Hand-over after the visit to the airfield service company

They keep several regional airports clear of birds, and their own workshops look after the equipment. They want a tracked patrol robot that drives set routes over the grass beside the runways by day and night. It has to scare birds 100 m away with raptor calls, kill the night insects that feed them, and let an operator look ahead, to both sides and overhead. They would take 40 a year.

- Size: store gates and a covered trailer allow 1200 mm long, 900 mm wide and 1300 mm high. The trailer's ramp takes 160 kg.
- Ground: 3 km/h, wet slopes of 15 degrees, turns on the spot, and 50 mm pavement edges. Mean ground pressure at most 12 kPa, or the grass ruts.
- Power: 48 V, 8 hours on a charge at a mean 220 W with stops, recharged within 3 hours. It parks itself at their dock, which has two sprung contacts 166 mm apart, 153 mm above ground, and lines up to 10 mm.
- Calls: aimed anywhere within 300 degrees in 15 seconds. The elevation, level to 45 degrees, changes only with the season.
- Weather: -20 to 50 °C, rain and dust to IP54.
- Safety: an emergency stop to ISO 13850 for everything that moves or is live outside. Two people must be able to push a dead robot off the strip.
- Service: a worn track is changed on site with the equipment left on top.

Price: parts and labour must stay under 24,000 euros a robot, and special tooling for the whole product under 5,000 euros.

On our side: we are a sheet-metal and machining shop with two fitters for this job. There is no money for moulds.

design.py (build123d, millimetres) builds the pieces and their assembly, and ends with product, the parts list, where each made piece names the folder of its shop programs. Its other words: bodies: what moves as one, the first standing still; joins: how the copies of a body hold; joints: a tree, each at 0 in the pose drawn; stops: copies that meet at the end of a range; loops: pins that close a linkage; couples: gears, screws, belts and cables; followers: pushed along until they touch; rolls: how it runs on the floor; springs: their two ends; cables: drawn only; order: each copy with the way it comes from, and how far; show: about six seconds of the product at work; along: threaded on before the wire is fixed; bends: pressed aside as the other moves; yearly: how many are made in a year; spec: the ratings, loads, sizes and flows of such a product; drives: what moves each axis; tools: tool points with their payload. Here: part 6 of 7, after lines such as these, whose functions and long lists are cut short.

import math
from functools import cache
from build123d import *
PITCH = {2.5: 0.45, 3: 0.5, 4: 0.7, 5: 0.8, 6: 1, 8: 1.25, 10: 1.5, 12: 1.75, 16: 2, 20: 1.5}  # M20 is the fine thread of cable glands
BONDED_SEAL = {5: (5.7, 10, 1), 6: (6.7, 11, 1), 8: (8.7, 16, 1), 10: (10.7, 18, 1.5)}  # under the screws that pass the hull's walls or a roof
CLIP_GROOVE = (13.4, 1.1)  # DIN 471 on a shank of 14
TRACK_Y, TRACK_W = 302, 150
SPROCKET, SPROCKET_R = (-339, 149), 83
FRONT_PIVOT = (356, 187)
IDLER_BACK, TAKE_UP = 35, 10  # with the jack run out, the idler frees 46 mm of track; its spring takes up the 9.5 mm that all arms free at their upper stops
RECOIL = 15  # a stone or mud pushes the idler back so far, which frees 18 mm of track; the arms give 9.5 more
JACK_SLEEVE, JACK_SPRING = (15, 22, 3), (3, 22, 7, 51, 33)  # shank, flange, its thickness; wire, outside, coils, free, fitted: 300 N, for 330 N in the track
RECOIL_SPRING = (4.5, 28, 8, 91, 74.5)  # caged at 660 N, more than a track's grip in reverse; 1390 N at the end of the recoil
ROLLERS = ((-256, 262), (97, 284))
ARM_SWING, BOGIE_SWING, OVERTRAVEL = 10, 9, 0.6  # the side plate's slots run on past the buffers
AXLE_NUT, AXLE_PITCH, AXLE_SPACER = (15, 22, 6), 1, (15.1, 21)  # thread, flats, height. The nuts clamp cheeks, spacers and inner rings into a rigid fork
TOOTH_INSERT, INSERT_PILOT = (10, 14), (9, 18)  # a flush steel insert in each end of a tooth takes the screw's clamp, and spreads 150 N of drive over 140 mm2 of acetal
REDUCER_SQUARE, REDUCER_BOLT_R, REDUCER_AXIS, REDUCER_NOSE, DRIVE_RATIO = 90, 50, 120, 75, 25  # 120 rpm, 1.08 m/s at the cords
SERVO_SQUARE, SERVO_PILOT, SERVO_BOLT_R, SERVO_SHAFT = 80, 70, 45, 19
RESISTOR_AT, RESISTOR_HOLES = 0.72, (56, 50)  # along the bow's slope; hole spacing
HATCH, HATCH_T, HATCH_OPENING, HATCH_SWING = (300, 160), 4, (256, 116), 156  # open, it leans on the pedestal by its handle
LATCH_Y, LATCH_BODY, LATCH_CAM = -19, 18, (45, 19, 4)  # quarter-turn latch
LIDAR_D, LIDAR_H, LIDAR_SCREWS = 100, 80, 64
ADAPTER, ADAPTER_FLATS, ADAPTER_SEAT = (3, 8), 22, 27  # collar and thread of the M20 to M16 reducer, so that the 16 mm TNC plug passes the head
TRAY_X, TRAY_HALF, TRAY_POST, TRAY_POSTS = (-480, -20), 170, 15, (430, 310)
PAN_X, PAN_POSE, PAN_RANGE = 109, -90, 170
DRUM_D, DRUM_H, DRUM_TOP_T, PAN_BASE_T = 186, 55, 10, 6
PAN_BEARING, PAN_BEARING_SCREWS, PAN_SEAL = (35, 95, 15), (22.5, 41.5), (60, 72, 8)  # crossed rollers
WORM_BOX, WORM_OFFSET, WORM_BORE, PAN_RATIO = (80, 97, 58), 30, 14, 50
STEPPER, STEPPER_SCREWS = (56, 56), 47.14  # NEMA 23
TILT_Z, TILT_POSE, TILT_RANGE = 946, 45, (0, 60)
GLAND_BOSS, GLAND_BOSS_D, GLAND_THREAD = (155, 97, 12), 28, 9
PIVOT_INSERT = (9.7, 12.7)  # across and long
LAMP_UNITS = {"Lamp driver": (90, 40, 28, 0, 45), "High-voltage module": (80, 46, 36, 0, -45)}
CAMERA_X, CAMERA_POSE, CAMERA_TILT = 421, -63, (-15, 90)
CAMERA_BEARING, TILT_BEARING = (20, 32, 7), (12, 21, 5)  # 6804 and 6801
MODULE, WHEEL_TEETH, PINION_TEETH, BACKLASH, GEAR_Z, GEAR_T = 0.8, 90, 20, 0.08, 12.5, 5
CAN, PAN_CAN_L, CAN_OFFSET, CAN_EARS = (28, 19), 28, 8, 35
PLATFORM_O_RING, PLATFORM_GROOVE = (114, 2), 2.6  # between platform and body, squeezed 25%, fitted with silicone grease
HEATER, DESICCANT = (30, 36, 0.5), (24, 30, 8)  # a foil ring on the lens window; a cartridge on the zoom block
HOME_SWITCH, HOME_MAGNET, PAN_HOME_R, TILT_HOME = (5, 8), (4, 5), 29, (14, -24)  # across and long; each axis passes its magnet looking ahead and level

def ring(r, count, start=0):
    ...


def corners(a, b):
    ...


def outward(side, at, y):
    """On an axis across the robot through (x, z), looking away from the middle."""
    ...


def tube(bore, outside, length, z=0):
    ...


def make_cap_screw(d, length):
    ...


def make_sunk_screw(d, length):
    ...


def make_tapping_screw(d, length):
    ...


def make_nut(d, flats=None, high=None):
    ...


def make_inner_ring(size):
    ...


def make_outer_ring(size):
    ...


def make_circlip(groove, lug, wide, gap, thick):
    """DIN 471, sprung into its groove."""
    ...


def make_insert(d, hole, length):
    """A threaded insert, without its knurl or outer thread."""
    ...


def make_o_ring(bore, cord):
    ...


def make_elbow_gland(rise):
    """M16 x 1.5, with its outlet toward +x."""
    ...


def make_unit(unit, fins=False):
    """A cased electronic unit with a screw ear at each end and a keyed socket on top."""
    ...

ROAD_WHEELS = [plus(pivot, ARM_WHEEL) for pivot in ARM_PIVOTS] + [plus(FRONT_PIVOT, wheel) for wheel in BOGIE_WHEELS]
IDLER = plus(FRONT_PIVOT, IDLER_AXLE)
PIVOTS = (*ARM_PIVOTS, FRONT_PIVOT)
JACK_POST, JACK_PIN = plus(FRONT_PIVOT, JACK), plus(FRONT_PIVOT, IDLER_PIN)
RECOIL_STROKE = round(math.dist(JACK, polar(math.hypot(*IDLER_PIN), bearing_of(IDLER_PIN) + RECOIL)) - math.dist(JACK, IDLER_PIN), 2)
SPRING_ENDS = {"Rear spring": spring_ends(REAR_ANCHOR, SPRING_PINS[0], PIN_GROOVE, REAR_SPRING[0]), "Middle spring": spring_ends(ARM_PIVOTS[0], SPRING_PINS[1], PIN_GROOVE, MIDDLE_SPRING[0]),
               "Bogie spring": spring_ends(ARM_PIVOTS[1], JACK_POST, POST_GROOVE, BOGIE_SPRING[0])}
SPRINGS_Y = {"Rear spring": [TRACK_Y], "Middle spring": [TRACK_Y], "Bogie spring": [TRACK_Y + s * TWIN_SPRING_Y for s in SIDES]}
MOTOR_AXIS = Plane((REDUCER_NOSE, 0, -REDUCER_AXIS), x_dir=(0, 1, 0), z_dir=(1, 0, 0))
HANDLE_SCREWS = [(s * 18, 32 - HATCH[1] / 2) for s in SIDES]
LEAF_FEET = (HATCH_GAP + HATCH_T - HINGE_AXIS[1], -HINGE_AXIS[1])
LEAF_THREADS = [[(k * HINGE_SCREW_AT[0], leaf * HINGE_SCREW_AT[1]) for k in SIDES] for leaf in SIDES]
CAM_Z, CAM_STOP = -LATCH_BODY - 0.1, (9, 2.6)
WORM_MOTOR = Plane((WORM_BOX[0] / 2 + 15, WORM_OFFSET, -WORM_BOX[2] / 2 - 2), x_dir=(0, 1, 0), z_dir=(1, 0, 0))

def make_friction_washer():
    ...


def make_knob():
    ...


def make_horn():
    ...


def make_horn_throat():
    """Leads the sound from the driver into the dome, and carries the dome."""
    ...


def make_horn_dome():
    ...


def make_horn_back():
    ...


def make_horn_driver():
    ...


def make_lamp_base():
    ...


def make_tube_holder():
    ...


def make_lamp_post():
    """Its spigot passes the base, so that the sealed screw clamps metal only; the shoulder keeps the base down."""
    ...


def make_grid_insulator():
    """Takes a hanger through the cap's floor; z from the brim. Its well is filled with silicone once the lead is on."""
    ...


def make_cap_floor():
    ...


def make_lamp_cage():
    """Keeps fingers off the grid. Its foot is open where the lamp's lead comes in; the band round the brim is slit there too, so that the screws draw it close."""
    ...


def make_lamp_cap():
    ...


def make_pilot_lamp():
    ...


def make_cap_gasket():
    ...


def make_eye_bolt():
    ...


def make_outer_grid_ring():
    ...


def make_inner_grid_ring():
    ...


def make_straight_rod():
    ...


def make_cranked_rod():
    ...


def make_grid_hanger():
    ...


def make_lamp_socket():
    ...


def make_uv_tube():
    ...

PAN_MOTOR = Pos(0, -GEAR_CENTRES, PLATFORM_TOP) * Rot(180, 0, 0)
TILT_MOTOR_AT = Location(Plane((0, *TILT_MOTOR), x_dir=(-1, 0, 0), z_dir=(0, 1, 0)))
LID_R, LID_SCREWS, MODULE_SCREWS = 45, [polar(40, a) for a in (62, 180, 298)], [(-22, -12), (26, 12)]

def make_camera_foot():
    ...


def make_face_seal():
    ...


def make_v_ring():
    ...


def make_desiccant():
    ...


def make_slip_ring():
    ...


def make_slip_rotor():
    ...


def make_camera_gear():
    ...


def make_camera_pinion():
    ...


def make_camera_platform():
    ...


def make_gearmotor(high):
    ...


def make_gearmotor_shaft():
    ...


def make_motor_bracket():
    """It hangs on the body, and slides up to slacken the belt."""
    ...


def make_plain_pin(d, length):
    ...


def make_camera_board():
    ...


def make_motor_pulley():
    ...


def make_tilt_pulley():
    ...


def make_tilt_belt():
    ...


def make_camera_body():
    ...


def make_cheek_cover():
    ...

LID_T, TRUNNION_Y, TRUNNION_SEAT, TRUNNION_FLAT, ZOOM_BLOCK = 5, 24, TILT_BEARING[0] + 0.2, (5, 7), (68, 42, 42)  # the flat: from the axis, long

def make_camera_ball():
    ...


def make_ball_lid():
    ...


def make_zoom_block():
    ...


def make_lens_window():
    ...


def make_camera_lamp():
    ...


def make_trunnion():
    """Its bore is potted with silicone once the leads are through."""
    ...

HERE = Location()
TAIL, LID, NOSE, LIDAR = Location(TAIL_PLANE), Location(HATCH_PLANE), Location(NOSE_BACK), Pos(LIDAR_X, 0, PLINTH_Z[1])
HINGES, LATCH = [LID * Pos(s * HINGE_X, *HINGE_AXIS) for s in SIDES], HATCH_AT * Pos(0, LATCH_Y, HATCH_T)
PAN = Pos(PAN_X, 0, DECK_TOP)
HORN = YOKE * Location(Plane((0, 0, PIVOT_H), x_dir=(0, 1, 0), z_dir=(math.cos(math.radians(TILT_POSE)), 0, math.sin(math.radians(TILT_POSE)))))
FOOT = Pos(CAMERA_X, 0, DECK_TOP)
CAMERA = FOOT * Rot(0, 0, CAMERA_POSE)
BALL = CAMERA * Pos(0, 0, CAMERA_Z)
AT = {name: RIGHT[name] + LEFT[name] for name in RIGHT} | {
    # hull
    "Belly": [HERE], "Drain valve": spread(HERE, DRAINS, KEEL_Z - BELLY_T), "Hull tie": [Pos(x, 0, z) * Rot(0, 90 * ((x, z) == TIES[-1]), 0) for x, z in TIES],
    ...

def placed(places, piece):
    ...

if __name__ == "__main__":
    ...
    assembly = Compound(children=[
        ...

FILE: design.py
        *placed(AT["Yoke screw, thread lock"], make_cap_screw(8, 16)),  # Yoke screw, thread lock
        *placed(AT["Horn"], make_horn()),  # Horn
        *placed(AT["Horn throat"], make_horn_throat()),  # Horn throat
        *placed(AT["Horn dome"], make_horn_dome()),  # Horn dome
        *placed(AT["Horn back"], make_horn_back()),  # Horn back
        *placed(AT["Friction washer"], make_friction_washer()),  # Friction washer
        *placed(AT["Pivot insert"], make_insert(8, *PIVOT_INSERT)),  # Pivot insert
        *placed(AT["Clamp knob"], make_knob()),  # Clamp knob
        *placed(AT["Pivot screw, thread lock"], make_cap_screw(8, 20)),  # Pivot screw, thread lock
        *placed(AT["Horn gland"], make_elbow_gland(36)),  # Horn gland
        *placed(AT["Dome screw"], make_cap_screw(4, 25)),  # Dome screw
        *placed(AT["Horn driver"], make_horn_driver()),  # Horn driver
        *placed(AT["Driver screw"], make_cap_screw(6, 20)),  # Driver screw
        *placed(AT["Horn back screw"], make_tapping_screw(3.5, 16)),  # Horn back screw
        *placed(AT["Lamp base"], make_lamp_base()),  # Lamp base
        *placed(AT["Cap floor"], make_cap_floor()),  # Cap floor
        *placed(AT["Lamp cap"], make_lamp_cap()),  # Lamp cap
        *placed(AT["Lamp cage"], make_lamp_cage()),  # Lamp cage
        *placed(AT["Cage screw"], make_tapping_screw(3.5, 13)),  # Cage screw
        *placed(AT["Tube holder"], make_tube_holder()),  # Tube holder
        *placed(AT["Holder screw"], make_tapping_screw(3.5, 13)),  # Holder screw
        *placed(AT["Lamp post"], make_lamp_post()),  # Lamp post
        *placed(AT["Lamp foot seal"], tube(*BONDED_SEAL[5])),  # Lamp foot seal
        *placed(AT["Lamp foot screw"], make_cap_screw(5, 12)),  # Lamp foot screw
        *placed(AT["Lamp top screw"], make_cap_screw(5, 12)),  # Lamp top screw
        *placed(AT["Cap screw"], make_tapping_screw(3.5, 16)),  # Cap screw
        *placed(AT["Eye bolt"], make_eye_bolt()),  # Eye bolt
        *placed(AT["Cap gasket"], make_cap_gasket()),  # Cap gasket
        *placed(AT["Eye seal"], tube(*BONDED_SEAL[6])),  # Eye seal
        *placed(AT["Eye nut"], make_nut(6)),  # Eye nut
        *placed(AT["Pilot lamp"], make_pilot_lamp()),  # Pilot lamp
        *placed(AT["Outer grid ring"], make_outer_grid_ring()),  # Outer grid ring
        *placed(AT["Inner grid ring"], make_inner_grid_ring()),  # Inner grid ring
        *placed(AT["Straight rod"], make_straight_rod()),  # Straight rod
        *placed(AT["Cranked rod"], make_cranked_rod()),  # Cranked rod
        *placed(AT["Grid hanger"], make_grid_hanger()),  # Grid hanger
        *placed(AT["Grid insulator"], make_grid_insulator()),  # Grid insulator
        *placed(AT["Insulator circlip"], make_circlip(CLIP_GROOVE[0], 3.5, 2.1, 2.2, 1)),  # Insulator circlip
        *placed(AT["Grid nut"], make_nut(3)),  # Grid nut
        *placed(AT["Lamp socket"], make_lamp_socket()),  # Lamp socket
        *placed(AT["Socket screw"], make_tapping_screw(3.5, 16)),  # Socket screw
        *placed(AT["UV tube"], make_uv_tube()),  # UV tube
        *placed(AT["Lamp driver"], make_unit(LAMP_UNITS["Lamp driver"])),  # Lamp driver
        *placed(AT["High-voltage module"], make_unit(LAMP_UNITS["High-voltage module"])),  # High-voltage module
        *placed(AT["Lamp unit screw"], make_tapping_screw(3.5, 13)),  # Lamp unit screw
        *placed(AT["Camera foot"], make_camera_foot()),  # Camera foot
        *placed(AT["Camera foot screw"], make_cap_screw(4, 8)),  # Camera foot screw
        *placed(AT["Slip ring body"], make_slip_ring()),  # Slip ring body
        *placed(AT["Slip ring rotor"], make_slip_rotor()),  # Slip ring rotor
        *placed(AT["Slip ring screw"], make_cap_screw(3, 6)),  # Slip ring screw
        *placed(AT["Camera gear"], make_camera_gear()),  # Camera gear
        *placed(AT["Gear screw"], make_sunk_screw(3, 10)),  # Gear screw
        *placed(AT["Camera pinion"], make_camera_pinion()),  # Camera pinion
        *placed(AT["Camera bearing inner ring"], make_inner_ring(CAMERA_BEARING)),  # Camera bearing inner ring
        *placed(AT["Camera bearing outer ring"], make_outer_ring(CAMERA_BEARING)),  # Camera bearing outer ring
        *placed(AT["Camera circlip"], make_circlip(19, 4, 2.6, 3.6, 1.2)),  # Camera circlip
        *placed(AT["Camera platform"], make_camera_platform()),  # Camera platform
        *placed(AT["Camera pan seal"], make_face_seal()),  # Camera pan seal
        *placed(AT["Platform O-ring"], make_o_ring(*PLATFORM_O_RING)),  # Platform O-ring
        *placed(AT["Camera motor"], make_gearmotor(PAN_CAN_L)),  # Camera motor
        *placed(AT["Camera motor shaft"], make_gearmotor_shaft()),  # Camera motor shaft
        *placed(AT["Camera stepper"], make_gearmotor(CAN[1])),  # Camera stepper
        *placed(AT["Camera stepper shaft"], make_gearmotor_shaft()),  # Camera stepper shaft
        *placed(AT["Camera motor screw"], make_cap_screw(3, 6)),  # Camera motor screw
        *placed(AT["Tilt motor screw"], make_cap_screw(3, 6)),  # Tilt motor screw
        *placed(AT["Tilt motor nut"], make_nut(3)),  # Tilt motor nut
        *placed(AT["Motor bracket"], make_motor_bracket()),  # Motor bracket
        *placed(AT["Bracket screw"], make_tapping_screw(2.9, 9.5)),  # Bracket screw
        *placed(AT["Platform screw"], make_cap_screw(3, 6)),  # Platform screw
        *placed(AT["Camera controller"], make_camera_board()),  # Camera controller
        *placed(AT["Home switch"], make_plain_pin(*HOME_SWITCH)),  # Home switch
        *placed(AT["Home magnet"], make_plain_pin(*HOME_MAGNET)),  # Home magnet
        *placed(AT["Camera body"], make_camera_body()),  # Camera body
        *placed(AT["Cheek cover"], make_cheek_cover()),  # Cheek cover
        *placed(AT["Camera ball"], make_camera_ball()),  # Camera ball
        *placed(AT["Ball lid"], make_ball_lid()),  # Ball lid
        *placed(AT["Shell screw"], make_tapping_screw(2.9, 13)),  # Shell screw
        *placed(AT["Cheek screw"], make_tapping_screw(2.2, 6.5)),  # Cheek screw
        *placed(AT["Lid screw"], make_tapping_screw(2.9, 9.5)),  # Lid screw
        *placed(AT["Zoom block screw"], make_cap_screw(3, 12)),  # Zoom block screw
        *placed(AT["Motor pulley"], make_motor_pulley()),  # Motor pulley
        *placed(AT["Tilt pulley"], make_tilt_pulley()),  # Tilt pulley
        *placed(AT["Tilt belt"], make_tilt_belt()),  # Tilt belt
        *placed(AT["Tilt bearing inner ring"], make_inner_ring(TILT_BEARING)),  # Tilt bearing inner ring
        *placed(AT["Tilt bearing outer ring"], make_outer_ring(TILT_BEARING)),  # Tilt bearing outer ring
        *placed(AT["Trunnion"], make_trunnion()),  # Trunnion
        *placed(AT["Zoom camera block"], make_zoom_block()),  # Zoom camera block
        *placed(AT["Lens window"], make_lens_window()),  # Lens window
        *placed(AT["Tilt seal"], make_v_ring()),  # Tilt seal
        *placed(AT["Window heater"], tube(*HEATER)),  # Window heater
        *placed(AT["Desiccant"], make_desiccant()),  # Desiccant
        *placed(AT["Camera lamp"], make_camera_lamp()),  # Camera lamp
    ])


# ================================================================ The product

ALLOY, SHEET_ALLOY, EXTRUSION, MILD, C45 = "aluminium 6061-T6", "aluminium 5052-H32", "aluminium 6063-T6", "mild steel S235", "steel C45"
STAINLESS, NYLON, ACETAL = "stainless steel 304", "PA12", "acetal (POM)"
WHITE, BLACK, DARK, YELLOW, CAMERA_GREY, HORN_BLACK = "#e4e5e3 paint", "#19191a paint", "#3c3d3f paint", "#f7c50a paint", "#d3d7cf paint", "#1b1c1f plastic"
BLACK_ANODISED, ZINC, BRIGHT = "#1d1d1f anodised", "zinc steel", "stainless steel"
REDUCER = "right-angle planetary reducer 90, 25:1, 70 N m, 140 peak, keyed hollow output 25"
SERVO = "brushless servo motor 80, 48 V 600 W 3000 rpm 1.9 N m, with spring brake 4 N m, hand release and encoder"
WORM = "worm reducer 030, 50:1, self-locking, 17 N m, keyed hollow output 14"
PAN_MOTOR_NAME = "NEMA stepper motor 23, 56 x 56, 24 V, shaft 8, 1.2 N m"
CAMERA_MOTOR = "geared stepper motor 12 V, 1:16, can 28 mm, 0.02 N m, with magnetic encoder"
CAMERA_PAN_MOTOR = "geared DC motor 12 V 0.3 A, can 28 x 28, 50 rpm, 0.12 N m, with magnetic encoder"
ENCODER = "flat magnetic ring encoder 41 x 13, bore 15, absolute 18 bit, 24 V"
ROLLER_BEARING = "bolted crossed roller bearing 35 x 95 x 15, static 22.3 kN"
STOP = "emergency stop button 22 mm, 38 mm head, twist release, 2 NC"
HINGE = "stepped hinge 24 wide, stainless, 4 x M3 from behind"
QUARTER_TURN = "quarter-turn latch M22, body 18, slotted insert, sealed IP65"
MAIN_SWITCH = "rotary battery switch 48 V 150 A, on and off"
START = "illuminated dome push button 50 mm, 1 NO, green LED 24 V, 22 mm neck"
GNSS = "satellite antenna 65 mm, multi-band, M16 stud, TNC"
SLIP_RING = "capsule slip ring 12.5 mm, 12 ways, 2 A"
CIRCLIP_14 = "shaft circlip DIN 471 14 x 1, groove 13.4 x 1.1, stainless"
FILTER = "fan filter 80, slide-in water-repellent mat in a self-adhesive ABS frame, IP54"
HAILER = "hailing loudspeaker 360 x 347, passive, 150 W 8 ohm, IP55, with M8 pivot inserts and an M16 cable entry"


def made(folder, material, finish, **more):
    return {"folder": folder, "material": material, "finish": finish, **more}


def bought(name, **more):
    return {"bought": name, **more}


def screw(name):
    """Screws in metal threads are all set with medium thread lock; where the name says so, with a strong one."""
    return bought(name, material="stainless steel A2", finish=BRIGHT)


def threads(d, places, z0, z1, male=False, at=HERE):
    return [{"male": male, "d": d, "pitch": PITCH[d], "from": point(at, *p, z0), "to": point(at, *p, z1)} for p in places]


def fine(d, z0, z1, male=True, at=HERE, pitch=1.5):
    return [{"male": male, "d": d, "pitch": pitch, "from": point(at, z=z0), "to": point(at, z=z1)}]


def point(at, x=0, y=0, z=0):
    return [round(v, 3) for v in (at * Pos(x, y, z)).position]


def way(at, x=0, y=0, z=1):
    return [round(v, 5) for v in (at * Pos(x, y, z)).position - at.position]


REDUCER_THREADS = threads(8, ring(REDUCER_BOLT_R, 4, 45), 0, -18) + threads(5, ring(SERVO_BOLT_R, 4, 45), 0, -14, at=Location(MOTOR_AXIS))
WORM_THREADS = threads(4, corners(STEPPER_SCREWS, STEPPER_SCREWS), 0, -10, at=Location(WORM_MOTOR))
ZOOM_THREADS = [t for p in MODULE_SCREWS for t in threads(3, [(0, 0)], 0, -7, at=outward(-1, p, ZOOM_BLOCK[1] / 2))]

PIECES = {
    "Track": bought("rubber track 150 x 60 x 34, steel cords, endless", material="rubber", finish="#38393b rubber", grams=6800),
    "Side plate": made("side_plate", SHEET_ALLOY, BLACK),
    "Road wheel": made("road_wheel", ACETAL, "#1b1b1c plastic"),
    "Idler": made("idler", ACETAL, "#1b1b1c plastic"),
    "Return roller": made("return_roller", ACETAL, "#1b1b1c plastic"),
    "Wheel bearing inner ring": bought("BEARING 6202"),
    "Wheel bearing outer ring": bought("BEARING 6202"),
    "Seat O-ring": bought("ORING 35x1.5", material="rubber NBR"),
    "Wheel axle": made("wheel_axle", C45, ZINC),
    "Idler axle": made("idler_axle", C45, ZINC),
    "Axle spacer": made("axle_spacer", STAINLESS, BRIGHT),
    "Idler spacer": made("idler_spacer", STAINLESS, BRIGHT),
    "Post spacer": made("post_spacer", ACETAL, "#1b1b1c plastic"),
    "Axle nut": bought("axle lock nut M15 x 1, 22 across flats, 6 high, stainless", material=STAINLESS, finish=BRIGHT, grams=11, threads=fine(AXLE_NUT[0], 0, AXLE_NUT[2], male=False, pitch=AXLE_PITCH)),
    "Roller axle": made("roller_axle", C45, ZINC),
    "Axle cup": made("axle_cup", C45, ZINC),
    "Pivot post": made("pivot_post", C45, ZINC),
    "Spring post": made("spring_post", C45, ZINC),
    "Post foot": made("post_foot", ALLOY, BLACK_ANODISED),
    "Stop post": made("stop_post", ALLOY, BLACK_ANODISED),
    "Stop ring": bought("polyurethane buffer bush 16 x 32 x 12, 90 Shore A", material="rubber", finish="black rubber", grams=9),
    "Stop screw seal": bought("bonded seal M8, 8.7 x 16 x 1, stainless, nitrile lip", material=STAINLESS, finish=BRIGHT, grams=1),
    "Stop screw, thread lock": screw("ISO4762 M8x25"),
    "Jack post": made("jack_post", C45, ZINC),
    "Jack post screw, thread lock": screw("ISO7380 M8x20"),
    "Spring pin": made("spring_pin", C45, ZINC),
    "Idler pin": made("idler_pin", C45, ZINC),
    "Pin washer": bought("large washer ISO 7093 M6, 6.4 x 18 x 1.6, stainless", material=STAINLESS, finish=BRIGHT, grams=2.8),
    "Trailing arm": made("trailing_arm", ALLOY, BLACK_ANODISED),
    "Bogie plate": made("bogie_plate", ALLOY, BLACK_ANODISED),
    "Idler arm": made("idler_arm", ALLOY, BLACK_ANODISED),
    "Arm bush": bought("flanged plain bush 20 x 23 x 7.5, flange 30, plastic", material="acetal (POM)", finish="dark grey plastic", grams=2),
    "Pin screw, thread lock": screw("ISO7380 M6x16"),
    "Rear spring": made("rear_spring", "spring steel", ZINC),
    "Middle spring": made("middle_spring", "spring steel", ZINC),
    "Bogie spring": made("bogie_spring", "spring steel", ZINC),
    "Arm brace": made("arm_brace", ALLOY, BLACK_ANODISED),
    "Brace screw, thread lock": screw("ISO7380 M6x16"),
    "Wheel circlip": bought("shaft circlip DIN 471 15 x 1, groove 14.3 x 1.1, stainless", material="stainless spring steel 301", finish=BRIGHT, grams=0.7, flexible=True),
    "Post screw seal": bought("bonded seal M10, 10.7 x 18 x 1.5, stainless, nitrile lip", material=STAINLESS, finish=BRIGHT, grams=1.7),
    "Wall screw seal": bought("bonded seal M8, 8.7 x 16 x 1, stainless, nitrile lip", material=STAINLESS, finish=BRIGHT, grams=1),
    "Housing O-ring": bought("ORING 112x3", material="rubber NBR"),
    "Jack screw": screw("ISO4017 M8x150"),  # with a nylon patch, DIN 267-28
    "Jack sleeve": made("jack_sleeve", C45, ZINC),
    "Jack spring": made("jack_spring", "spring steel", ZINC),
    "Jack nut": made("jack_nut", C45, ZINC),
    "Jack circlip": bought(CIRCLIP_14, material="stainless spring steel 301", finish=BRIGHT, grams=0.6, flexible=True),
    "Recoil spring": made("recoil_spring", "spring steel", ZINC),
    "Recoil washer": bought("plain washer ISO 7089 14, 15 x 28 x 2.5, stainless", material=STAINLESS, finish=BRIGHT, grams=8.6),
    "Guide pin": bought("slotted spring pin ISO 8752 3 x 22, heavy duty, stainless", material="stainless spring steel 301", finish=BRIGHT, grams=0.8),
    "Post screw, thread lock": screw("ISO4762 M10x35"),
    "Plate screw, thread lock": screw("ISO4762 M10x25"),
    "Sprocket disc": made("sprocket_disc", ALLOY, BLACK_ANODISED),
    "Sprocket ring": made("sprocket_ring", ALLOY, BLACK_ANODISED),
    "Sprocket star": made("sprocket_star", ACETAL, "#1b1b1c plastic"),
    "Sprocket hub": made("sprocket_hub", C45, ZINC),
    "Hub washer": made("hub_washer", MILD, ZINC),
    "Seal sleeve": made("seal_sleeve", STAINLESS, BRIGHT),
    "Drive shaft": made("drive_shaft", "alloy steel 42CrMo4", ZINC),
    "Bearing housing": made("bearing_housing", ALLOY, BLACK_ANODISED),
    "Tooth screw": screw("ISO4762 M6x25"),
    "Tooth insert": bought("self-tapping threaded insert M6, 10 x 14, slotted, stainless", material="stainless steel 303", finish=BRIGHT, grams=4.6,
                           threads=threads(6, [(0, 0)], 0, -TOOTH_INSERT[1]) + [fine(TOOTH_INSERT[0], 0, -TOOTH_INSERT[1])[0] | {"pitch": -1.5}]),
    "Hub screw, thread lock": screw("ISO4762 M6x20"),
    "Shaft screw, thread lock": screw("ISO4762 M10x25"),
    "Housing screw, thread lock": screw("ISO4762 M8x35"),
    "Servo screw, thread lock": screw("ISO4762 M5x20"),
    "Drive seal": bought("rotary shaft seal 35 x 52 x 7, type AS, nbr", material="rubber", finish="black rubber", grams=16),
    "Drive key": bought("parallel key DIN6885 A 8 x 7 x 32, steel C45", material="steel C45", finish="steel", grams=13),
    "Drive circlip": bought("shaft circlip DIN 471 25 x 1.2, groove 23.9 x 1.3", material="spring steel", finish="blackened steel", grams=2, flexible=True),
    "Drive bearing inner ring": bought("BEARING 6205"),
    "Drive bearing outer ring": bought("BEARING 6205"),
    "Reducer case": bought(REDUCER, material="aluminium", finish="aluminium", grams=2500, threads=REDUCER_THREADS),
    "Reducer output": bought(REDUCER, material="steel", finish="steel", grams=800),
    "Reducer input": bought(REDUCER, material="steel", finish="steel", grams=400),
    "Servo stator": bought(SERVO, material="aluminium", finish="black paint", grams=1600),
    "Servo rotor": bought(SERVO, material="steel", finish="steel", grams=700),
    "Servo brake": bought(SERVO, material="steel", finish="zinc steel", grams=600),
    "Servo encoder": bought(SERVO, material="pa6", finish="black plastic", grams=100),
    "Hull wall": made("hull_wall", ALLOY, DARK),
    "Belly": made("belly", SHEET_ALLOY, DARK),
    "Drain valve": bought("duckbill drain grommet for a 12 mm hole, EPDM", material="rubber", finish="black rubber", grams=1),
    "Hull tie": made("hull_tie", ALLOY, "aluminium"),
    "Belly screw": screw("ISO4762 M5x12"),
    "Tie screw": screw("ISO4762 M8x25"),
    "Battery": bought("lithium iron phosphate battery 48 V 50 Ah, with protection board, thermistor and heater pads", material="steel", finish="#24406e paint", grams=22500),
    "Battery screw": screw("ISO4762 M6x16"),
    "Hull tray": made("hull_tray", SHEET_ALLOY, "aluminium"),
    "Hull tray screw": screw("ISO4762 M6x16"),
    "Right servo drive": bought("servo drive 48 V 15 A, 45 A peak, CAN, with brake output", material="aluminium", finish="black paint", grams=550),
    "Left servo drive": bought("servo drive 48 V 15 A, 45 A peak, CAN, with brake output", material="aluminium", finish="black paint", grams=550),
    "Contactor": bought("contactor 48 V 100 A, 24 V coil with suppressor, mirror contact", material="pa6", finish="black plastic", grams=380),
    "Second contactor": bought("contactor 48 V 100 A, 24 V coil with suppressor, mirror contact", material="pa6", finish="black plastic", grams=380),
    "Precharge relay": bought("precharge relay 48 V with 22 ohm 25 W resistor and a 24 V output delayed 0.5 s", material="pa6", finish="black plastic", grams=70),
    "Distribution block": bought("power distribution block 58 V 150 A, with plus and minus bars", material="pa6", finish="black plastic", grams=160),
    "Safety relay": bought("safety relay 24 V, two channels, manual reset, feedback loop", material="pa6", finish="yellow plastic", grams=220),
    "Charge relay": bought("charging relay 48 V 40 A, 48 V coil", material="pa6", finish="black plastic", grams=160),
    "Service plate": made("service_plate", SHEET_ALLOY, "aluminium"),
    "Service plate screw": screw("ISO4762 M6x16"),
    "Main fuse": bought("fuse 80 A 58 V in its holder", material="pa6", finish="black plastic", grams=70),
    "Main switch body": bought(MAIN_SWITCH, material="pa6", finish="black plastic", grams=150),
    "Main switch knob": bought(MAIN_SWITCH, material="pa6", finish="#d8382e plastic", grams=15),
    "Right loom socket": bought("keyed bayonet socket, 2 x 25 A and 12 x 5 A, IP67, in a surface box", material="pa6", finish="black plastic", grams=45),
    "Left loom socket": bought("keyed bayonet socket, 2 x 25 A and 12 x 5 A, IP67, in a surface box", material="pa6", finish="black plastic", grams=45),
    "Loom plug": bought("keyed bayonet plug, 2 x 25 A and 12 x 5 A, IP67, side entry", material="pa6", finish="black plastic", grams=30),
    "Deck breaker": bought("thermal circuit breaker 20 A 60 V DC, push to reset, M12 neck", material="pa6", finish="black plastic", grams=25, threads=fine(12, 0, 10)),
    "Charge breaker": bought("thermal circuit breaker 30 A 60 V DC, push to reset, M12 neck", material="pa6", finish="black plastic", grams=25, threads=fine(12, 0, 10)),
    "Breaker nut": bought("lock nut M12 x 1.5, nickel-plated brass", material="brass", finish="nickel", grams=2, threads=fine(12, 0, 3, male=False)),
    "Release handle": bought("twist-lock pull handle with Bowden cable 4 mm, M12 neck", material="pa6", finish="red plastic", grams=45, threads=fine(12, 0, -10)),
    "Release nut": bought("lock nut M12 x 1.5, nickel-plated brass", material="brass", finish="nickel", grams=2, threads=fine(12, 0, 3, male=False)),
    "Hull unit screw, thread lock": screw("ISO4762 M4x8"),
    "Hull unit nut": bought("CLINCH M4", material="stainless steel 303"),
    "Deck nut": bought("CLINCH M4", material="stainless steel 303"),
    "Deck unit nut": bought("CLINCH M4", material="stainless steel 303"),
    "Fan nut": bought("CLINCH M4", material="stainless steel 303"),
    "Brake resistor": bought("braking resistor 10 ohm 100 W, aluminium case", material="aluminium", finish="aluminium", grams=110, threads=threads(4, corners(*RESISTOR_HOLES), 0, 4)),
    "Resistor screw": screw("ISO4762 M4x8"),
    "Tail panel": made("tail_panel", SHEET_ALLOY, WHITE),
    "Tail screw": screw("ISO7380 M5x12"),
    "Tail tie screw": screw("ISO7380 M6x16"),
    "Contact block": made("contact_block", "PC V0", "black plastic"),
    "Contact block screw": screw("ISO4762 M4x12"),
    "Contact pad": made("contact_pad", "brass C360", "brass"),
    "Contact pad screw": screw("ISO4762 M4x8"),
    "Cable lug": bought("crimp ring terminal M5, 4-6 mm2, bent 90 degrees", material="copper", finish="tin", grams=3),
    "Contact terminal screw": screw("ISO4762 M5x6"),
    "Tail cover": made("tail_cover", SHEET_ALLOY, WHITE),
    "Ledge seal": made("ledge_seal", "foam", "black rubber"),
    "Tail seal": made("tail_seal", "foam", "black rubber"),
    "Seam flap": made("seam_flap", "rubber EPDM", "black rubber"),
    "Hatch gasket": made("hatch_gasket", "foam", "black rubber"),
    "Hatch": made("hatch", SHEET_ALLOY, WHITE),
    "Hinge screw": screw("ISO7380 M3x8"),
    "Hinge lid leaf": bought(HINGE, material=STAINLESS, finish=BRIGHT, grams=12, threads=threads(3, LEAF_THREADS[0], LEAF_FEET[0], LEAF_FEET[0] + 5)),
    "Hinge frame leaf": bought(HINGE, material=STAINLESS, finish=BRIGHT, grams=24, threads=threads(3, LEAF_THREADS[1], LEAF_FEET[1], LEAF_FEET[1] + 7)),
    "Latch housing": bought(QUARTER_TURN, material="zinc", finish="chrome", grams=30, threads=fine(22, 0, -14)),
    "Latch insert": bought(QUARTER_TURN, material="zinc", finish="chrome", grams=22, threads=threads(6, [(0, 0)], CAM_Z - LATCH_CAM[2] + 0.2, CAM_Z - LATCH_CAM[2] + 10)),
    "Latch cam": bought("offset cam 45 for a quarter-turn latch, square 8", material="steel", finish=ZINC, grams=32),
    "Latch screw": screw("ISO7380 M6x8"),
    "Hatch handle": bought("ledge handle 56 mm, 2 x M4", material="pa6", finish=WHITE, grams=40, threads=threads(4, HANDLE_SCREWS, 0, 9)),
    "Handle screw": screw("ISO7380 M4x12"),
    "Cover side": made("cover_side", SHEET_ALLOY, WHITE),
    "Cover rail": made("cover_rail", SHEET_ALLOY, WHITE),
    "Rail gasket": bought("self-adhesive EPDM foam tape 12 x 6, closed cell", material="foam", finish="black rubber", grams=6),
    "Cover shim": bought("laminated peel shim 6.6 x 14 x 3, self-adhesive, peeled to fit", material="aluminium", finish="aluminium", grams=0.5),
    "Pedestal front": made("pedestal_front", SHEET_ALLOY, WHITE),
    "Pedestal rear": made("pedestal_rear", SHEET_ALLOY, WHITE),
    "Sill": made("sill", SHEET_ALLOY, WHITE),
    "Front liner": made("front_liner", SHEET_ALLOY, WHITE),
    "Left rear liner": made("left_rear_liner", SHEET_ALLOY, WHITE),
    "Right rear liner": made("right_rear_liner", SHEET_ALLOY, WHITE),
    "Leg pad": made("leg_pad", SHEET_ALLOY, WHITE),
    "Bonnet": made("bonnet", SHEET_ALLOY, WHITE),
    "Chin": made("chin", SHEET_ALLOY, WHITE),
    "Nose plate": made("nose_plate", SHEET_ALLOY, WHITE),
    "Plinth front": made("plinth_front", SHEET_ALLOY, WHITE),
    "Plinth back": made("plinth_back", SHEET_ALLOY, WHITE),
    "Plinth cap": made("plinth_cap", SHEET_ALLOY, WHITE),
    "Cover screw": screw("ISO7380 M6x12"),
    "Sensor carrier": made("sensor_carrier", SHEET_ALLOY, BLACK_ANODISED),
    "Nose screw": screw("ISO7380 M3x8"),
    "Tie mount": bought("cable tie mount 10 x 10 with an M3 brass insert", material="pa6", finish="black plastic", grams=1.5, threads=threads(3, [(0, 0)], 0, 7.5)),
    "Tie mount screw": screw("ISO7380 M3x8"),
    "Nose window": made("nose_window", "acrylic", "clear"),
    "Obstacle sensor": bought("depth camera 12 V 3 W, obstacle sensor", material="aluminium", finish="dark grey paint", grams=140),
    "Sensor screw": screw("ISO4762 M3x8"),
    "Ground sensor": bought("ultrasonic sensor 12 V, sealed", material="abs", finish="dark grey plastic", grams=25),
    "Lidar seat": made("lidar_seat", ALLOY, WHITE),
    "Pillar": made("pillar", ALLOY, WHITE),
    "Hanger": made("hanger", ALLOY, WHITE),
    "Crown": made("crown", SHEET_ALLOY, WHITE),
    "Seat screw": screw("ISO10642 M5x20"),
    "Pillar foot screw": screw("ISO10642 M4x20"),
    "Pillar screw": screw("ISO4762 M5x12"),
    "Crown screw": screw("ISO4762 M6x16"),
    "Lidar": bought("3D lidar, 16 lines, 12 V 10 W", material="aluminium", finish="#0c0c0e plastic", grams=900, threads=threads(5, ring(LIDAR_SCREWS / 2, 2, 90), 0, 12)),
    "Lidar screw": screw("ISO10642 M5x25"),

    "Deck floor": made("deck_floor", SHEET_ALLOY, WHITE),
    "Right skirt": made("right_skirt", SHEET_ALLOY, WHITE),
    "Left skirt": made("left_skirt", SHEET_ALLOY, WHITE),
    "Deck top": made("deck_top", SHEET_ALLOY, WHITE),
    "Hood": made("hood", SHEET_ALLOY, WHITE),
    "Hood cheek": made("hood_cheek", SHEET_ALLOY, WHITE),
    "Deck beam": made("deck_beam", EXTRUSION, WHITE),
    "Deck rest": made("deck_rest", SHEET_ALLOY, WHITE),
    "Service door": made("service_door", SHEET_ALLOY, WHITE),
    "Door frame": made("door_frame", SHEET_ALLOY, WHITE),
    "Door seal": bought("self-adhesive EPDM foam tape 12 x 1.5, closed cell", material="foam", finish="black rubber", grams=2),
    "Door screw": screw("ISO10642 M3x8"),  # a longer one meets the floor's lip
    "Door nut": bought("CLINCH M3", material="stainless steel 303"),
    "Lamp ring": made("lamp_ring", SHEET_ALLOY, WHITE),
    "Floor screw": screw("ISO4762 M8x12"),
    "Deck screw": screw("ISO7380 M4x12"),
    "Deck seal": bought("self-adhesive EPDM sponge D-profile 10 x 5, 2.9 m, its ends bonded", material="foam", finish="black rubber", grams=55),
    "Corner bead": bought("bead of polyurethane seam sealant", material="rubber", finish="black rubber", grams=1),
    "Deck shim": bought("laminated peel shim 40 x 9 x 5, hole 4.5, self-adhesive, peeled to fit", material="aluminium", finish="aluminium", grams=2.7),
    "Deck tray": made("deck_tray", SHEET_ALLOY, "aluminium"),
    "Rubber mount": bought("rubber buffer mount 15 x 15 M4, two tapped holes", material="steel and rubber", finish="black rubber", grams=8, threads=threads(4, [(0, 0)], 0, TRAY_POST)),
    "Mount screw": screw("ISO7380 M4x8"),
    "Computer": bought("fanless computer 12 V 35 W", material="aluminium", finish="dark grey paint", grams=1100),
    "Amplifier": bought("audio player and amplifier 24 V with step-up stage, 150 W into 8 ohm", material="aluminium", finish="dark grey paint", grams=650),
    "Converter 24 V": bought("DC converter 48 V to 24 V 15 A, fused", material="aluminium", finish="aluminium", grams=450),
    "Router": bought("cellular router 12 V 5 W", material="aluminium", finish="dark grey paint", grams=220),
    "Converter 12 V": bought("DC converter 48 V to 12 V 10 A, fused", material="aluminium", finish="aluminium", grams=260),
    "Satellite receiver": bought("RTK receiver with inertial unit, two antennas, 12 V 3 W", material="aluminium", finish="dark grey paint", grams=140),
    "Pan driver": bought("stepper driver 24 V 3 A with encoder input", material="aluminium", finish="dark grey paint", grams=120),
    "Stop relay": bought("safety contact block, two force-guided relays, 24 V coils, 4 NO 6 A and 1 NC", material="pa6", finish="yellow plastic", grams=120),
    "Ethernet switch": bought("Ethernet switch, five ports with passive 12 V power, 3 W", material="aluminium", finish="dark grey paint", grams=130),
    "Deck unit screw": screw("ISO4762 M4x8"),
    "Payload board": made("payload_board", "FR4", "green"),
    "Board post": bought("STANDOFF M3x10"),
    "Board screw": screw("ISO4762 M3x6"),
    "Fan": bought("fan 80 x 25, 24 V 2 W", material="pbt", finish="black plastic", grams=80),
    "Fan screw": screw("ISO4762 M4x30"),
    "Fan filter": bought(FILTER, material="abs", finish="black plastic", grams=15),
    "Exhaust filter": bought(FILTER, material="abs", finish="black plastic", grams=15),
    "Leg grommet": bought("cable grommet for a 24 mm hole, EPDM", material="rubber", finish="black rubber", grams=3),
    "Whip grommet": bought("cable grommet for an 8 mm hole, EPDM", material="rubber", finish="black rubber", grams=1),
    "Mast grommet": bought("cable grommet for a 20 mm hole, EPDM", material="rubber", finish="black rubber", grams=2),
    "Pan grommet": bought("cable grommet for a 12 mm hole, EPDM", material="rubber", finish="black rubber", grams=1),
    "Vent": bought("membrane vent M12 x 1.5", material="pa6", finish="light grey plastic", grams=4, threads=fine(12, 0, -10)),
    "M12 lock nut": bought("lock nut M12 x 1.5, nickel-plated brass", material="brass", finish="nickel", grams=2, threads=fine(12, 0, 3, male=False)),
    "M16 lock nut": bought("lock nut M16 x 1.5, nickel-plated brass", material="brass", finish="nickel", grams=4, threads=fine(16, 0, 3, male=False)),
    "M22 lock nut": bought("lock nut M22 x 1.5, nickel-plated brass", material="brass", finish="nickel", grams=9, threads=fine(22, 0, 5, male=False)),
    "Reflector": bought("retroreflective tape 140 x 48, self-adhesive", material="pvc", finish="#e8261c plastic", grams=3),
    "White reflector": bought("white retroreflective tape 140 x 48, self-adhesive", material="pvc", finish="#f2f2f0 plastic", grams=3),
    "Emergency stop body": bought(STOP, material="pa6", finish="#e9c98a plastic", grams=40, threads=fine(22, 0, -14)),
    "Emergency stop head": bought(STOP, material="pa6", finish="#d8382e plastic", grams=14),
    "Start button body": bought(START, material="pa6", finish="black plastic", grams=40, threads=fine(22, 0, -14)),
    "Start button dome": bought(START, material="pc", finish="#4fc98a plastic", grams=15),
    "Rod antenna": bought("glass-fibre radio antenna 20 x 264, bulkhead M16 x 1.5", material="glass fibre", finish="#a9adb1 paint", grams=130, threads=fine(16, 0, -12)),
    "Whip antenna": bought("whip antenna 104 mm, bulkhead M8", material="pa6", finish="black plastic", grams=15, threads=threads(8, [(0, 0)], 0, -9, male=True)),
    "Whip nut": screw("ISO4035 M8"),
    "Deck gland": bought("elbow cable gland M16 x 1.5, low, nickel-plated brass", material="brass", finish="nickel", grams=45, threads=fine(16, 0, -8)),
    "Lamp gland": bought("cable gland M12 x 1.5, cable 3 to 6.5 mm, IP68", material="pa6", finish="black plastic", grams=5, threads=fine(12, 0, -8)),
    "Mast foot": made("mast_foot", ALLOY, WHITE),
    "Front mast": made("front_mast", EXTRUSION, WHITE),
    "Rear mast": made("rear_mast", EXTRUSION, WHITE),
    "Mast head": made("mast_head", ALLOY, WHITE),
    "Antenna adapter": bought("thread reducer M20 x 1.5 to M16 x 1.5, nickel-plated brass", material="brass", finish="nickel", grams=13,
                              threads=fine(20, -ADAPTER[0], -sum(ADAPTER)) + fine(16, 0, -sum(ADAPTER), male=False)),
    "Mast screw": screw("ISO4762 M4x12"),
    "Front mast plate": made("front_mast_plate", SHEET_ALLOY, WHITE),
    "Rear mast plate": made("rear_mast_plate", SHEET_ALLOY, WHITE),
    "Satellite antenna base": bought(GNSS, material="aluminium", finish="#c9a46a paint", grams=90, threads=fine(16, 0, -16)),
    "Satellite antenna dome": bought(GNSS, material="asa", finish="white plastic", grams=50),
    "Pan drum": made("pan_drum", ALLOY, "#7f8c93 paint"),
    "Pan base": made("pan_base", ALLOY, "aluminium"),
    "Drum screw": screw("ISO4762 M5x12"),
    "Pan base screw": screw("ISO4762 M5x12"),
    "Pan bearing outer ring": bought(ROLLER_BEARING, material="bearing steel", finish="ground steel", grams=371),
    "Pan bearing inner ring": bought(ROLLER_BEARING, material="bearing steel", finish="ground steel", grams=249, threads=threads(4, ring(PAN_BEARING_SCREWS[0], 8), PAN_BEARING[2], 0)),
    "Pan bearing screw": screw("ISO4762 M4x16"),
    "Pan seal": bought("rotary shaft seal 60 x 72 x 8, type AS, nbr", material="rubber", finish="black rubber", grams=20),
    "Pan spindle": made("pan_spindle", "stainless steel 303", BRIGHT),
    "Pan flange": made("pan_flange", ALLOY, BLACK_ANODISED),
    "Spindle screw": screw("ISO4762 M4x30"),
    "Pan plate": made("pan_plate", ALLOY, "aluminium"),
    "Pan plate screw": screw("ISO10642 M6x16"),
    "Pan key": bought("parallel key DIN6885 A 5 x 5 x 25, steel C45", material="steel C45", finish="steel", grams=5),
    "Worm reducer case": bought(WORM, material="aluminium", finish="#3d5f8f paint", grams=650, threads=WORM_THREADS),
    "Worm wheel": bought(WORM, material="bronze", finish="bronze", grams=380),
    "Worm": bought(WORM, material="steel", finish="steel", grams=120),
    "Worm reducer screw": screw("ISO4762 M5x65"),
    "Pan stepper case": bought(PAN_MOTOR_NAME, material="aluminium", finish="black paint", grams=500),
    "Pan stepper rotor": bought(PAN_MOTOR_NAME, material="steel", finish="steel", grams=200),
    "Pan stepper screw": screw("ISO4762 M4x12"),
    "Pan encoder ring": bought(ENCODER, material="steel", finish="blackened steel", grams=90),
    "Pan encoder reader": bought(ENCODER, material="zinc", finish="zinc", grams=32),
    "Reader screw": screw("ISO4762 M3x14"),
    "Stop dog": made("stop_dog", ALLOY, "aluminium"),
    "Dog washer": screw("ISO7089 M4"),
    "Dog screw, thread lock": screw("ISO4762 M4x12"),
    "Tilt stop pin": bought("slotted spring pin ISO 8752 6 x 16, heavy duty, stainless", material="stainless spring steel 301", finish=BRIGHT, grams=2.2),
    "Pan stop buffer": bought("stop buffer 12 x 23, steel pin with polyurethane sleeve, M6 x 6", material="steel", finish="steel", grams=16, threads=threads(6, [(0, 0)], 0, -PAN_BASE_T, male=True)),
    "Yoke": made("yoke", SHEET_ALLOY, BLACK),
    "Gusset": made("gusset", SHEET_ALLOY, BLACK),
    "Yoke washer": screw("ISO7089 M8"),
    "Yoke screw, thread lock": screw("ISO4762 M8x16"),
    "Horn": bought(HAILER, material="PA6-GF30", finish=HORN_BLACK, grams=1220, threads=fine(16, 0, GLAND_THREAD, False, Pos(GLAND_BOSS))),
    "Horn throat": bought(HAILER, material="ASA", finish=HORN_BLACK, grams=130),
    "Horn dome": bought(HAILER, material="ASA", finish=HORN_BLACK, grams=250),
    "Horn back": bought(HAILER, material="ASA", finish=HORN_BLACK, grams=445),
    "Friction washer": made("friction_washer", "rubber EPDM", "black rubber"),
    "Pivot insert": bought(HAILER, material="brass", finish="brass", grams=2.5, threads=threads(8, [(0, 0)], 0, -PIVOT_INSERT[1])),
    "Clamp knob": bought("star knob 50, M8x20 stud", material="pa6", finish="black plastic", grams=45, threads=threads(8, [(0, 0)], 0, -20, male=True)),
    "Pivot screw, thread lock": screw("ISO4762 M8x20"),
    "Horn gland": bought("elbow cable gland M16 x 1.5, nickel-plated brass", material="brass", finish="nickel", grams=60, threads=fine(16, 0, -8)),
    "Dome screw": bought(HAILER, material="stainless steel A2", finish=BRIGHT, grams=3.2),
    "Horn driver": bought(HAILER, material="steel", finish="dark grey paint", grams=2600),
    "Driver screw": bought(HAILER, material="stainless steel A2", finish=BRIGHT, grams=6.5),
    "Horn back screw": bought(HAILER, material="stainless steel A2", finish=BRIGHT, grams=1.6),
    "Lamp base": made("lamp_base", NYLON, YELLOW),
    "Cap floor": made("cap_floor", NYLON, YELLOW),
    "Lamp cap": made("lamp_cap", NYLON, YELLOW),
    "Lamp cage": made("lamp_cage", NYLON, YELLOW),
    "Cage screw": screw("TAPPING 3.5x13"),
    "Tube holder": made("tube_holder", NYLON, HORN_BLACK),
    "Holder screw": screw("TAPPING 3.5x13"),
    "Lamp post": made("lamp_post", ALLOY, "aluminium"),
    "Lamp foot seal": bought("bonded seal M5, 5.7 x 10 x 1, stainless, nitrile lip", material=STAINLESS, finish=BRIGHT, grams=0.4),
    "Lamp foot screw": screw("ISO4762 M5x12"),
    "Lamp top screw": screw("ISO4762 M5x12"),
    "Cap screw": screw("TAPPING 3.5x16"),
    "Eye bolt": bought("eye bolt M6 x 16, ring 34, stainless", material="stainless steel 304", finish="blackened steel", grams=20, threads=threads(6, [(0, 0)], 0, -16, male=True)),
    "Cap gasket": made("cap_gasket", "foam", "black rubber"),
    "Eye seal": bought("bonded seal M6, 6.7 x 11 x 1, stainless, nitrile lip", material=STAINLESS, finish=BRIGHT, grams=0.5),
    "Eye nut": screw("ISO4032 M6"),
    "Pilot lamp": bought("LED pilot lamp 8 mm, red, 24 V 10 mA, sealed", material="pc", finish="#d8321e plastic", grams=2),
    "Outer grid ring": made("outer_grid_ring", STAINLESS, BRIGHT),
    "Inner grid ring": made("inner_grid_ring", STAINLESS, BRIGHT),
    "Straight rod": made("straight_rod", STAINLESS, BRIGHT),
    "Cranked rod": made("cranked_rod", STAINLESS, BRIGHT),
    "Grid hanger": made("grid_hanger", STAINLESS, BRIGHT),
    "Grid insulator": made("grid_insulator", "PTFE", "white plastic"),
    "Insulator circlip": bought(CIRCLIP_14, material="stainless spring steel 301", finish=BRIGHT, grams=0.6, flexible=True),
    "Grid nut": screw("ISO4032 M3"),
    "Lamp socket": bought("sealed lamp holder for a 28 mm tube", material="pbt", finish="#e6ddd0 plastic", grams=60),
    "Socket screw": screw("TAPPING 3.5x16"),
    "UV tube": bought("ultraviolet tube 365 nm, 15 W, 28 x 203", material="glass", finish="#cdbcf0 plastic", grams=70),
    "Lamp driver": bought("ballast 24 V 15 W, potted", material="pbt", finish="white plastic", grams=120),
    "High-voltage module": bought("grid supply 24 V to 4000 V, limited to 10 mA, potted", material="pbt", finish="black plastic", grams=180),
    "Lamp unit screw": screw("TAPPING 3.5x13"),
    "Camera foot": made("camera_foot", ALLOY, CAMERA_GREY),
    "Camera foot screw": screw("ISO4762 M4x8"),
    "Slip ring body": bought(SLIP_RING, material="pa6", finish="black plastic", grams=9),
    "Slip ring rotor": bought(SLIP_RING, material="pa6", finish="black plastic", grams=2),
    "Slip ring screw": screw("ISO4762 M3x6"),
    "Camera gear": made("camera_gear", "acetal (POM)", "white plastic"),
    "Gear screw": screw("ISO10642 M3x10"),
    "Camera pinion": made("camera_pinion", "brass C360", "brass"),
    "Camera bearing inner ring": bought("BEARING 6804"),
    "Camera bearing outer ring": bought("BEARING 6804"),
    "Camera circlip": bought("shaft circlip DIN 471 20 x 1.2, groove 19 x 1.3", material="spring steel", finish="blackened steel", grams=1.3, flexible=True),
    "Camera platform": made("camera_platform", ALLOY, "aluminium"),
    "Camera pan seal": bought("axial lip seal 111 x 117 x 5.5, low friction, greased silicone", material="silicone", finish="black rubber", grams=5),
    "Platform O-ring": bought("ORING 114x2", material="rubber EPDM"),
    "Camera motor": bought(CAMERA_PAN_MOTOR, material="steel", finish="zinc steel", grams=62),
    "Camera motor shaft": bought(CAMERA_PAN_MOTOR, material="steel", finish="steel", grams=2),
    "Camera stepper": bought(CAMERA_MOTOR, material="steel", finish="zinc steel", grams=38),
    "Camera stepper shaft": bought(CAMERA_MOTOR, material="steel", finish="steel", grams=2),
    "Camera motor screw": screw("ISO4762 M3x6"),
    "Tilt motor screw": screw("ISO4762 M3x6"),
    "Tilt motor nut": screw("ISO4032 M3"),
    "Motor bracket": made("motor_bracket", STAINLESS, BRIGHT),
    "Bracket screw": screw("TAPPING 2.9x9.5"),
    "Platform screw": screw("ISO4762 M3x6"),
    "Camera controller": bought("pan and tilt controller 12 V, one DC motor and one stepper output, heater switch, potted", material="pbt", finish="green plastic", grams=10),
    "Home switch": bought("Hall sensor 12 V, potted barrel 5 x 8", material="pbt", finish="black plastic", grams=1),
    "Home magnet": bought("MAGNET 4x5"),
    "Camera body": made("camera_body", NYLON, CAMERA_GREY),
    "Cheek cover": made("cheek_cover", NYLON, CAMERA_GREY),
    "Camera ball": made("camera_ball", NYLON, CAMERA_GREY),
    "Ball lid": made("ball_lid", NYLON, CAMERA_GREY),
    "Shell screw": screw("TAPPING 2.9x13"),
    "Cheek screw": screw("TAPPING 2.2x6.5"),
    "Lid screw": screw("TAPPING 2.9x9.5"),
    "Zoom block screw": screw("ISO4762 M3x12"),
    "Motor pulley": bought("timing pulley GT2, 16 teeth, for a 5 mm shaft with two flats", material="aluminium", finish="aluminium", grams=3),
    "Tilt pulley": bought("timing pulley GT2, 48 teeth, bore 12, two set screws", material="aluminium", finish="aluminium", grams=13),
    "Tilt belt": bought("timing belt GT2, 6 wide, 208 long", material="rubber", finish="black rubber", grams=2),
    "Tilt bearing inner ring": bought("BEARING 6801"),
    "Tilt bearing outer ring": bought("BEARING 6801"),
    "Trunnion": made("trunnion", "stainless steel 303", BRIGHT),
    "Zoom camera block": bought("zoom camera block, high definition, 12 V 4 W", material="aluminium", finish="black paint", grams=190, threads=ZOOM_THREADS),
    "Lens window": bought("coated glass window 42 x 2", material="glass", finish="#141a1c glass", grams=7),
    "Tilt seal": bought("V-ring V-12A, nbr", material="rubber NBR", finish="black rubber", grams=0.5),
    "Window heater": bought("self-adhesive foil heater 30 x 36, 12 V 1.5 W, self-limiting at 40 C", material="pet", finish="black plastic", grams=0.3),
    "Desiccant": bought("silica gel cartridge 24 x 30 x 8, 3 g, self-adhesive", material="pc", finish="white plastic", grams=4),
    "Camera lamp": bought("LED lamp 22 x 8 with reflector, 12 V 1 W", material="pc", finish="chrome", grams=4),
}


# ---- What moves

def every(*names):
    return [f"{name}-{k + 1}" for name in names for k in range(len(AT[name]))]


def some(name, *numbers):
    return [f"{name}-{k}" for k in numbers]


def sided(side, name, *numbers):
    """The copies on one side, counted within that side; all of them if no number is given."""
    count = len(AT[name]) // 2
    return [f"{name}-{k + count * (side > 0)}" for k in numbers or range(1, count + 1)]


def hinge(name, on, at, axis, moves=None, **more):
    return {"name": name, "type": "hinge", "on": on, "moves": moves or name, "at": list(at), "axis": list(axis), **more}


HAND = {-1: "right", 1: "left"}
# The jack screws turn too, but only to set or to change a track; each counts with its nut
ARMS = (("rear arm", "Trailing arm", (1, 2), (1,), ARM_SWING), ("middle arm", "Trailing arm", (3, 4), (2,), ARM_SWING), ("bogie", "Bogie plate", (1, 2), (3, 4), BOGIE_SWING))
WHEELS = (("rear wheel", "Road wheel", 1, "rear arm"), ("middle wheel", "Road wheel", 2, "middle arm"), ("front wheel", "Road wheel", 3, "bogie"), ("raised wheel", "Road wheel", 4, "bogie"),
          ("idler", "Idler", 1, "idler arm"), ("rear roller", "Return roller", 1, None), ("front roller", "Return roller", 2, None))
SPROCKET_PARTS = ("Sprocket disc", "Sprocket ring", "Sprocket hub", "Sprocket star", "Tooth insert", "Tooth screw", "Hub screw, thread lock", "Hub washer", "Shaft screw, thread lock",
                  "Seal sleeve", "Drive shaft", "Drive key", "Drive circlip", "Drive bearing inner ring", "Reducer output")
BODIES, JOINTS, LOOPS, STOPS, COUPLES, FOLLOWERS, SPRINGS, DRIVES = {"frame": ["Hull wall-1"]}, [], [], [], [], [], [], []

for s, hand in HAND.items():
    across_at = lambda at, y=TRACK_Y: (at[0], s * y, at[1])
    sprocket, motor, shaft = f"{hand} sprocket", f"{hand} motor", AT["Servo rotor"][s > 0]
    BODIES[sprocket] = [copy for name in SPROCKET_PARTS for copy in sided(s, name)]
    BODIES[motor] = sided(s, "Servo rotor") + sided(s, "Reducer input")
    JOINTS += [hinge(sprocket, "frame", across_at(SPROCKET), (0, 1, 0)), hinge(motor, "frame", point(shaft), way(shaft))]
    COUPLES += [{"follows": motor, "drive": sprocket, "ratio": s * DRIVE_RATIO, "between": sided(s, "Reducer input") + sided(s, "Reducer output"), "unit": True}]
    DRIVES += [{"joint": sprocket, "by": sided(s, "Servo stator") + sided(s, "Servo rotor"), "rated": 43, "peak": 100, "speed": 720, "brake": True}]
    for k, (arm, plate, plates, axles, swing) in enumerate(ARMS, 1):
        both_ends = (2 * k - 1, 2 * k)
        pin = sided(s, "Jack post") + sided(s, "Jack post screw, thread lock") if arm == "bogie" else sided(s, "Spring pin", k) + sided(s, "Pin screw, thread lock", *both_ends)
        BODIES[f"{hand} {arm}"] = (sided(s, plate, *plates) + sided(s, "Arm bush", *both_ends) + pin + sided(s, "Wheel axle", *axles)
                                   + sided(s, "Arm brace", k) + sided(s, "Brace screw, thread lock", *range(4 * k - 3, 4 * k + 1))
                                   + [copy for name in ("Wheel bearing inner ring", "Axle spacer", "Axle nut") for axle in axles for copy in sided(s, name, 2 * axle - 1, 2 * axle)])
        JOINTS += [hinge(f"{hand} {arm}", "frame", across_at(PIVOTS[k - 1]), (0, 1, 0), range=[0, swing])]
        STOPS += [{"joint": f"{hand} {arm}", "at": end, "between": sided(s, plate, plates[0]) + sided(s, "Stop ring", n)} for end, n in zip((0, swing), both_ends)]
        spring, ends = list(SPRING_ENDS.items())[k - 1]
        SPRINGS += [{"copy": copy, "from": ["frame", across_at(ends[0], y)], "to": [f"{hand} {arm}", across_at(ends[1], y)]} for copy, y in zip(sided(s, spring), SPRINGS_Y[spring])]
    bogie, idler_arm, jack, recoil = f"{hand} bogie", f"{hand} idler arm", f"{hand} jack", f"{hand} recoil"
    jack_seat, recoil_seat = AT["Jack spring"][s > 0], AT["Recoil spring"][s > 0]
    BODIES[idler_arm] = sided(s, "Idler arm") + sided(s, "Arm bush", 7, 8) + sided(s, "Idler axle") + sided(s, "Wheel bearing inner ring", 9, 10) + sided(s, "Idler spacer") + sided(s, "Axle nut", 9, 10)
    BODIES[jack] = sided(s, "Idler pin") + sided(s, "Pin washer") + sided(s, "Pin screw, thread lock", 5, 6) + sided(s, "Guide pin") + sided(s, "Recoil washer")
    BODIES[recoil] = sided(s, "Jack nut") + sided(s, "Jack circlip") + sided(s, "Jack screw") + sided(s, "Jack sleeve")
    JOINTS += [hinge(idler_arm, bogie, across_at(FRONT_PIVOT), (0, 1, 0), range=[-RECOIL, TAKE_UP]), hinge(jack, idler_arm, across_at(JACK_PIN), (0, 1, 0)),
               {"name": recoil, "type": "slide", "on": jack, "moves": recoil, "at": across_at(JACK_PIN), "axis": way(jack_seat), "range": [0, RECOIL_STROKE]}]
    FOLLOWERS += [{"joint": recoil, "between": sided(s, "Jack sleeve") + sided(s, "Jack post"), "toward": -1}]
    LOOPS += [{"type": "slot", "between": [jack, bogie], "at": across_at(JACK_POST), "axis": [0, 1, 0], "along": way(jack_seat)}]
    STOPS += [{"joint": idler_arm, "at": -RECOIL, "between": sided(s, "Jack sleeve") + sided(s, "Jack post")}, {"joint": idler_arm, "at": TAKE_UP, "between": sided(s, "Idler pin") + sided(s, "Bogie plate", 1)},
              {"joint": recoil, "at": 0, "between": sided(s, "Jack circlip") + sided(s, "Idler pin")}, {"joint": recoil, "at": RECOIL_STROKE, "between": sided(s, "Jack nut") + sided(s, "Recoil washer")}]
    SPRINGS += [{"copy": sided(s, "Jack spring")[0], "from": [bogie, point(jack_seat)], "to": [recoil, point(jack_seat, z=JACK_SPRING[4])]},
                {"copy": sided(s, "Recoil spring")[0], "from": [recoil, point(recoil_seat)], "to": [jack, point(recoil_seat, z=RECOIL_SPRING[4])]}]
    for k, ((wheel, piece, number, arm), at) in enumerate(zip(WHEELS, (*ROAD_WHEELS, IDLER, *ROLLERS)), 1):
        BODIES[f"{hand} {wheel}"] = sided(s, piece, number) + sided(s, "Wheel bearing outer ring", 2 * k - 1, 2 * k) + sided(s, "Seat O-ring", 2 * k - 1, 2 * k)
        JOINTS += [hinge(f"{hand} {wheel}", f"{hand} {arm}" if arm else "frame", across_at(at), (0, 1, 0))]
        COUPLES += [{"follows": f"{hand} {wheel}", "drive": sprocket, "between": sided(s, piece, number) + sided(s, "Sprocket star"), "belt": sided(s, "Track")[0]}]

# The buttons, the brakes' release handles and the main switch's knob move within their units, and the clamp knob turns in its thread; each counts with what carries it
BODIES |= {
    "turret": every("Pan spindle", "Pan bearing inner ring", "Pan flange", "Spindle screw", "Pan plate", "Pan plate screw", "Pan key", "Worm wheel", "Pan encoder ring", "Stop dog", "Dog washer", "Dog screw, thread lock",
                    "Yoke", "Gusset", "Yoke washer", "Yoke screw, thread lock", "Tilt stop pin"),
    "hatch": every("Hatch", "Hatch handle", "Handle screw", "Hinge lid leaf", "Latch housing") + some("Hinge screw", 1, 2, 3, 4) + ["M22 lock nut-3"],
    "hatch latch": every("Latch insert", "Latch cam", "Latch screw"),
    "pan motor": every("Worm", "Pan stepper rotor"),
    "horn": every("Horn", "Horn throat", "Horn dome", "Horn back", "Friction washer", "Pivot insert", "Clamp knob", "Pivot screw, thread lock", "Horn gland", "Dome screw", "Horn driver",
                  "Driver screw", "Horn back screw"),
    "camera": every("Camera platform", "Platform O-ring", "Camera bearing outer ring", "Camera motor", "Camera stepper", "Camera motor screw", "Tilt motor screw", "Tilt motor nut", "Motor bracket", "Bracket screw", "Platform screw",
                    "Home switch", "Camera controller", "Camera body", "Cheek cover", "Cheek screw", "Shell screw", "Tilt bearing outer ring", "Tilt belt", "Slip ring rotor"),
    "camera pan motor": ["Camera motor shaft-1", "Camera pinion-1"],
    "camera tilt motor": ["Camera stepper shaft-1", "Motor pulley-1"],
    "ball": every("Camera ball", "Ball lid", "Lid screw", "Zoom camera block", "Zoom block screw", "Lens window", "Window heater", "Desiccant", "Tilt seal", "Camera lamp", "Trunnion", "Tilt bearing inner ring", "Tilt pulley") + ["Home magnet-2"]}
JOINTS += [
    hinge("hatch", "frame", point(HINGES[0]), way(LID, -1, 0, 0), range=[0, HATCH_SWING], after={"hatch latch": 90}, holds_by=["Latch cam-1", "Tail cover-1"]),
    hinge("hatch latch", "hatch", point(LATCH), way(LATCH), range=[0, 90]),
    hinge("horn pan", "frame", point(PAN), (0, 0, 1), "turret", range=[-PAN_RANGE - PAN_POSE, PAN_RANGE - PAN_POSE]),
    hinge("pan motor", "frame", point(PAN * Location(WORM_MOTOR)), (1, 0, 0)),
    hinge("horn tilt", "turret", point(HORN), way(HORN, -1, 0, 0), "horn", range=[end - TILT_POSE for end in TILT_RANGE], holds_by=["Friction washer-2", "Yoke-1"]),
    hinge("camera pan", "frame", point(FOOT), (0, 0, 1), "camera"),
    hinge("camera pan motor", "camera", point(CAMERA * PAN_MOTOR), (0, 0, 1)),
    hinge("camera tilt", "camera", point(BALL), way(BALL, 0, -1, 0), "ball", range=list(CAMERA_TILT)),
    hinge("camera tilt motor", "camera", point(CAMERA * TILT_MOTOR_AT), way(BALL, 0, -1, 0))]
COUPLES += [
    {"follows": "pan motor", "drive": "horn pan", "ratio": PAN_RATIO, "between": ["Worm-1", "Worm wheel-1"], "unit": True},
    {"follows": "camera pan motor", "drive": "camera pan", "ratio": WHEEL_TEETH / PINION_TEETH, "between": ["Camera pinion-1", "Camera gear-1"], "planet": True},
    {"follows": "camera tilt motor", "drive": "camera tilt", "between": ["Motor pulley-1", "Tilt pulley-1"], "belt": "Tilt belt-1"}]
STOPS += [{"joint": "horn tilt", "at": end - TILT_POSE, "between": ["Horn-1", "Tilt stop pin-1"]} for end in TILT_RANGE]
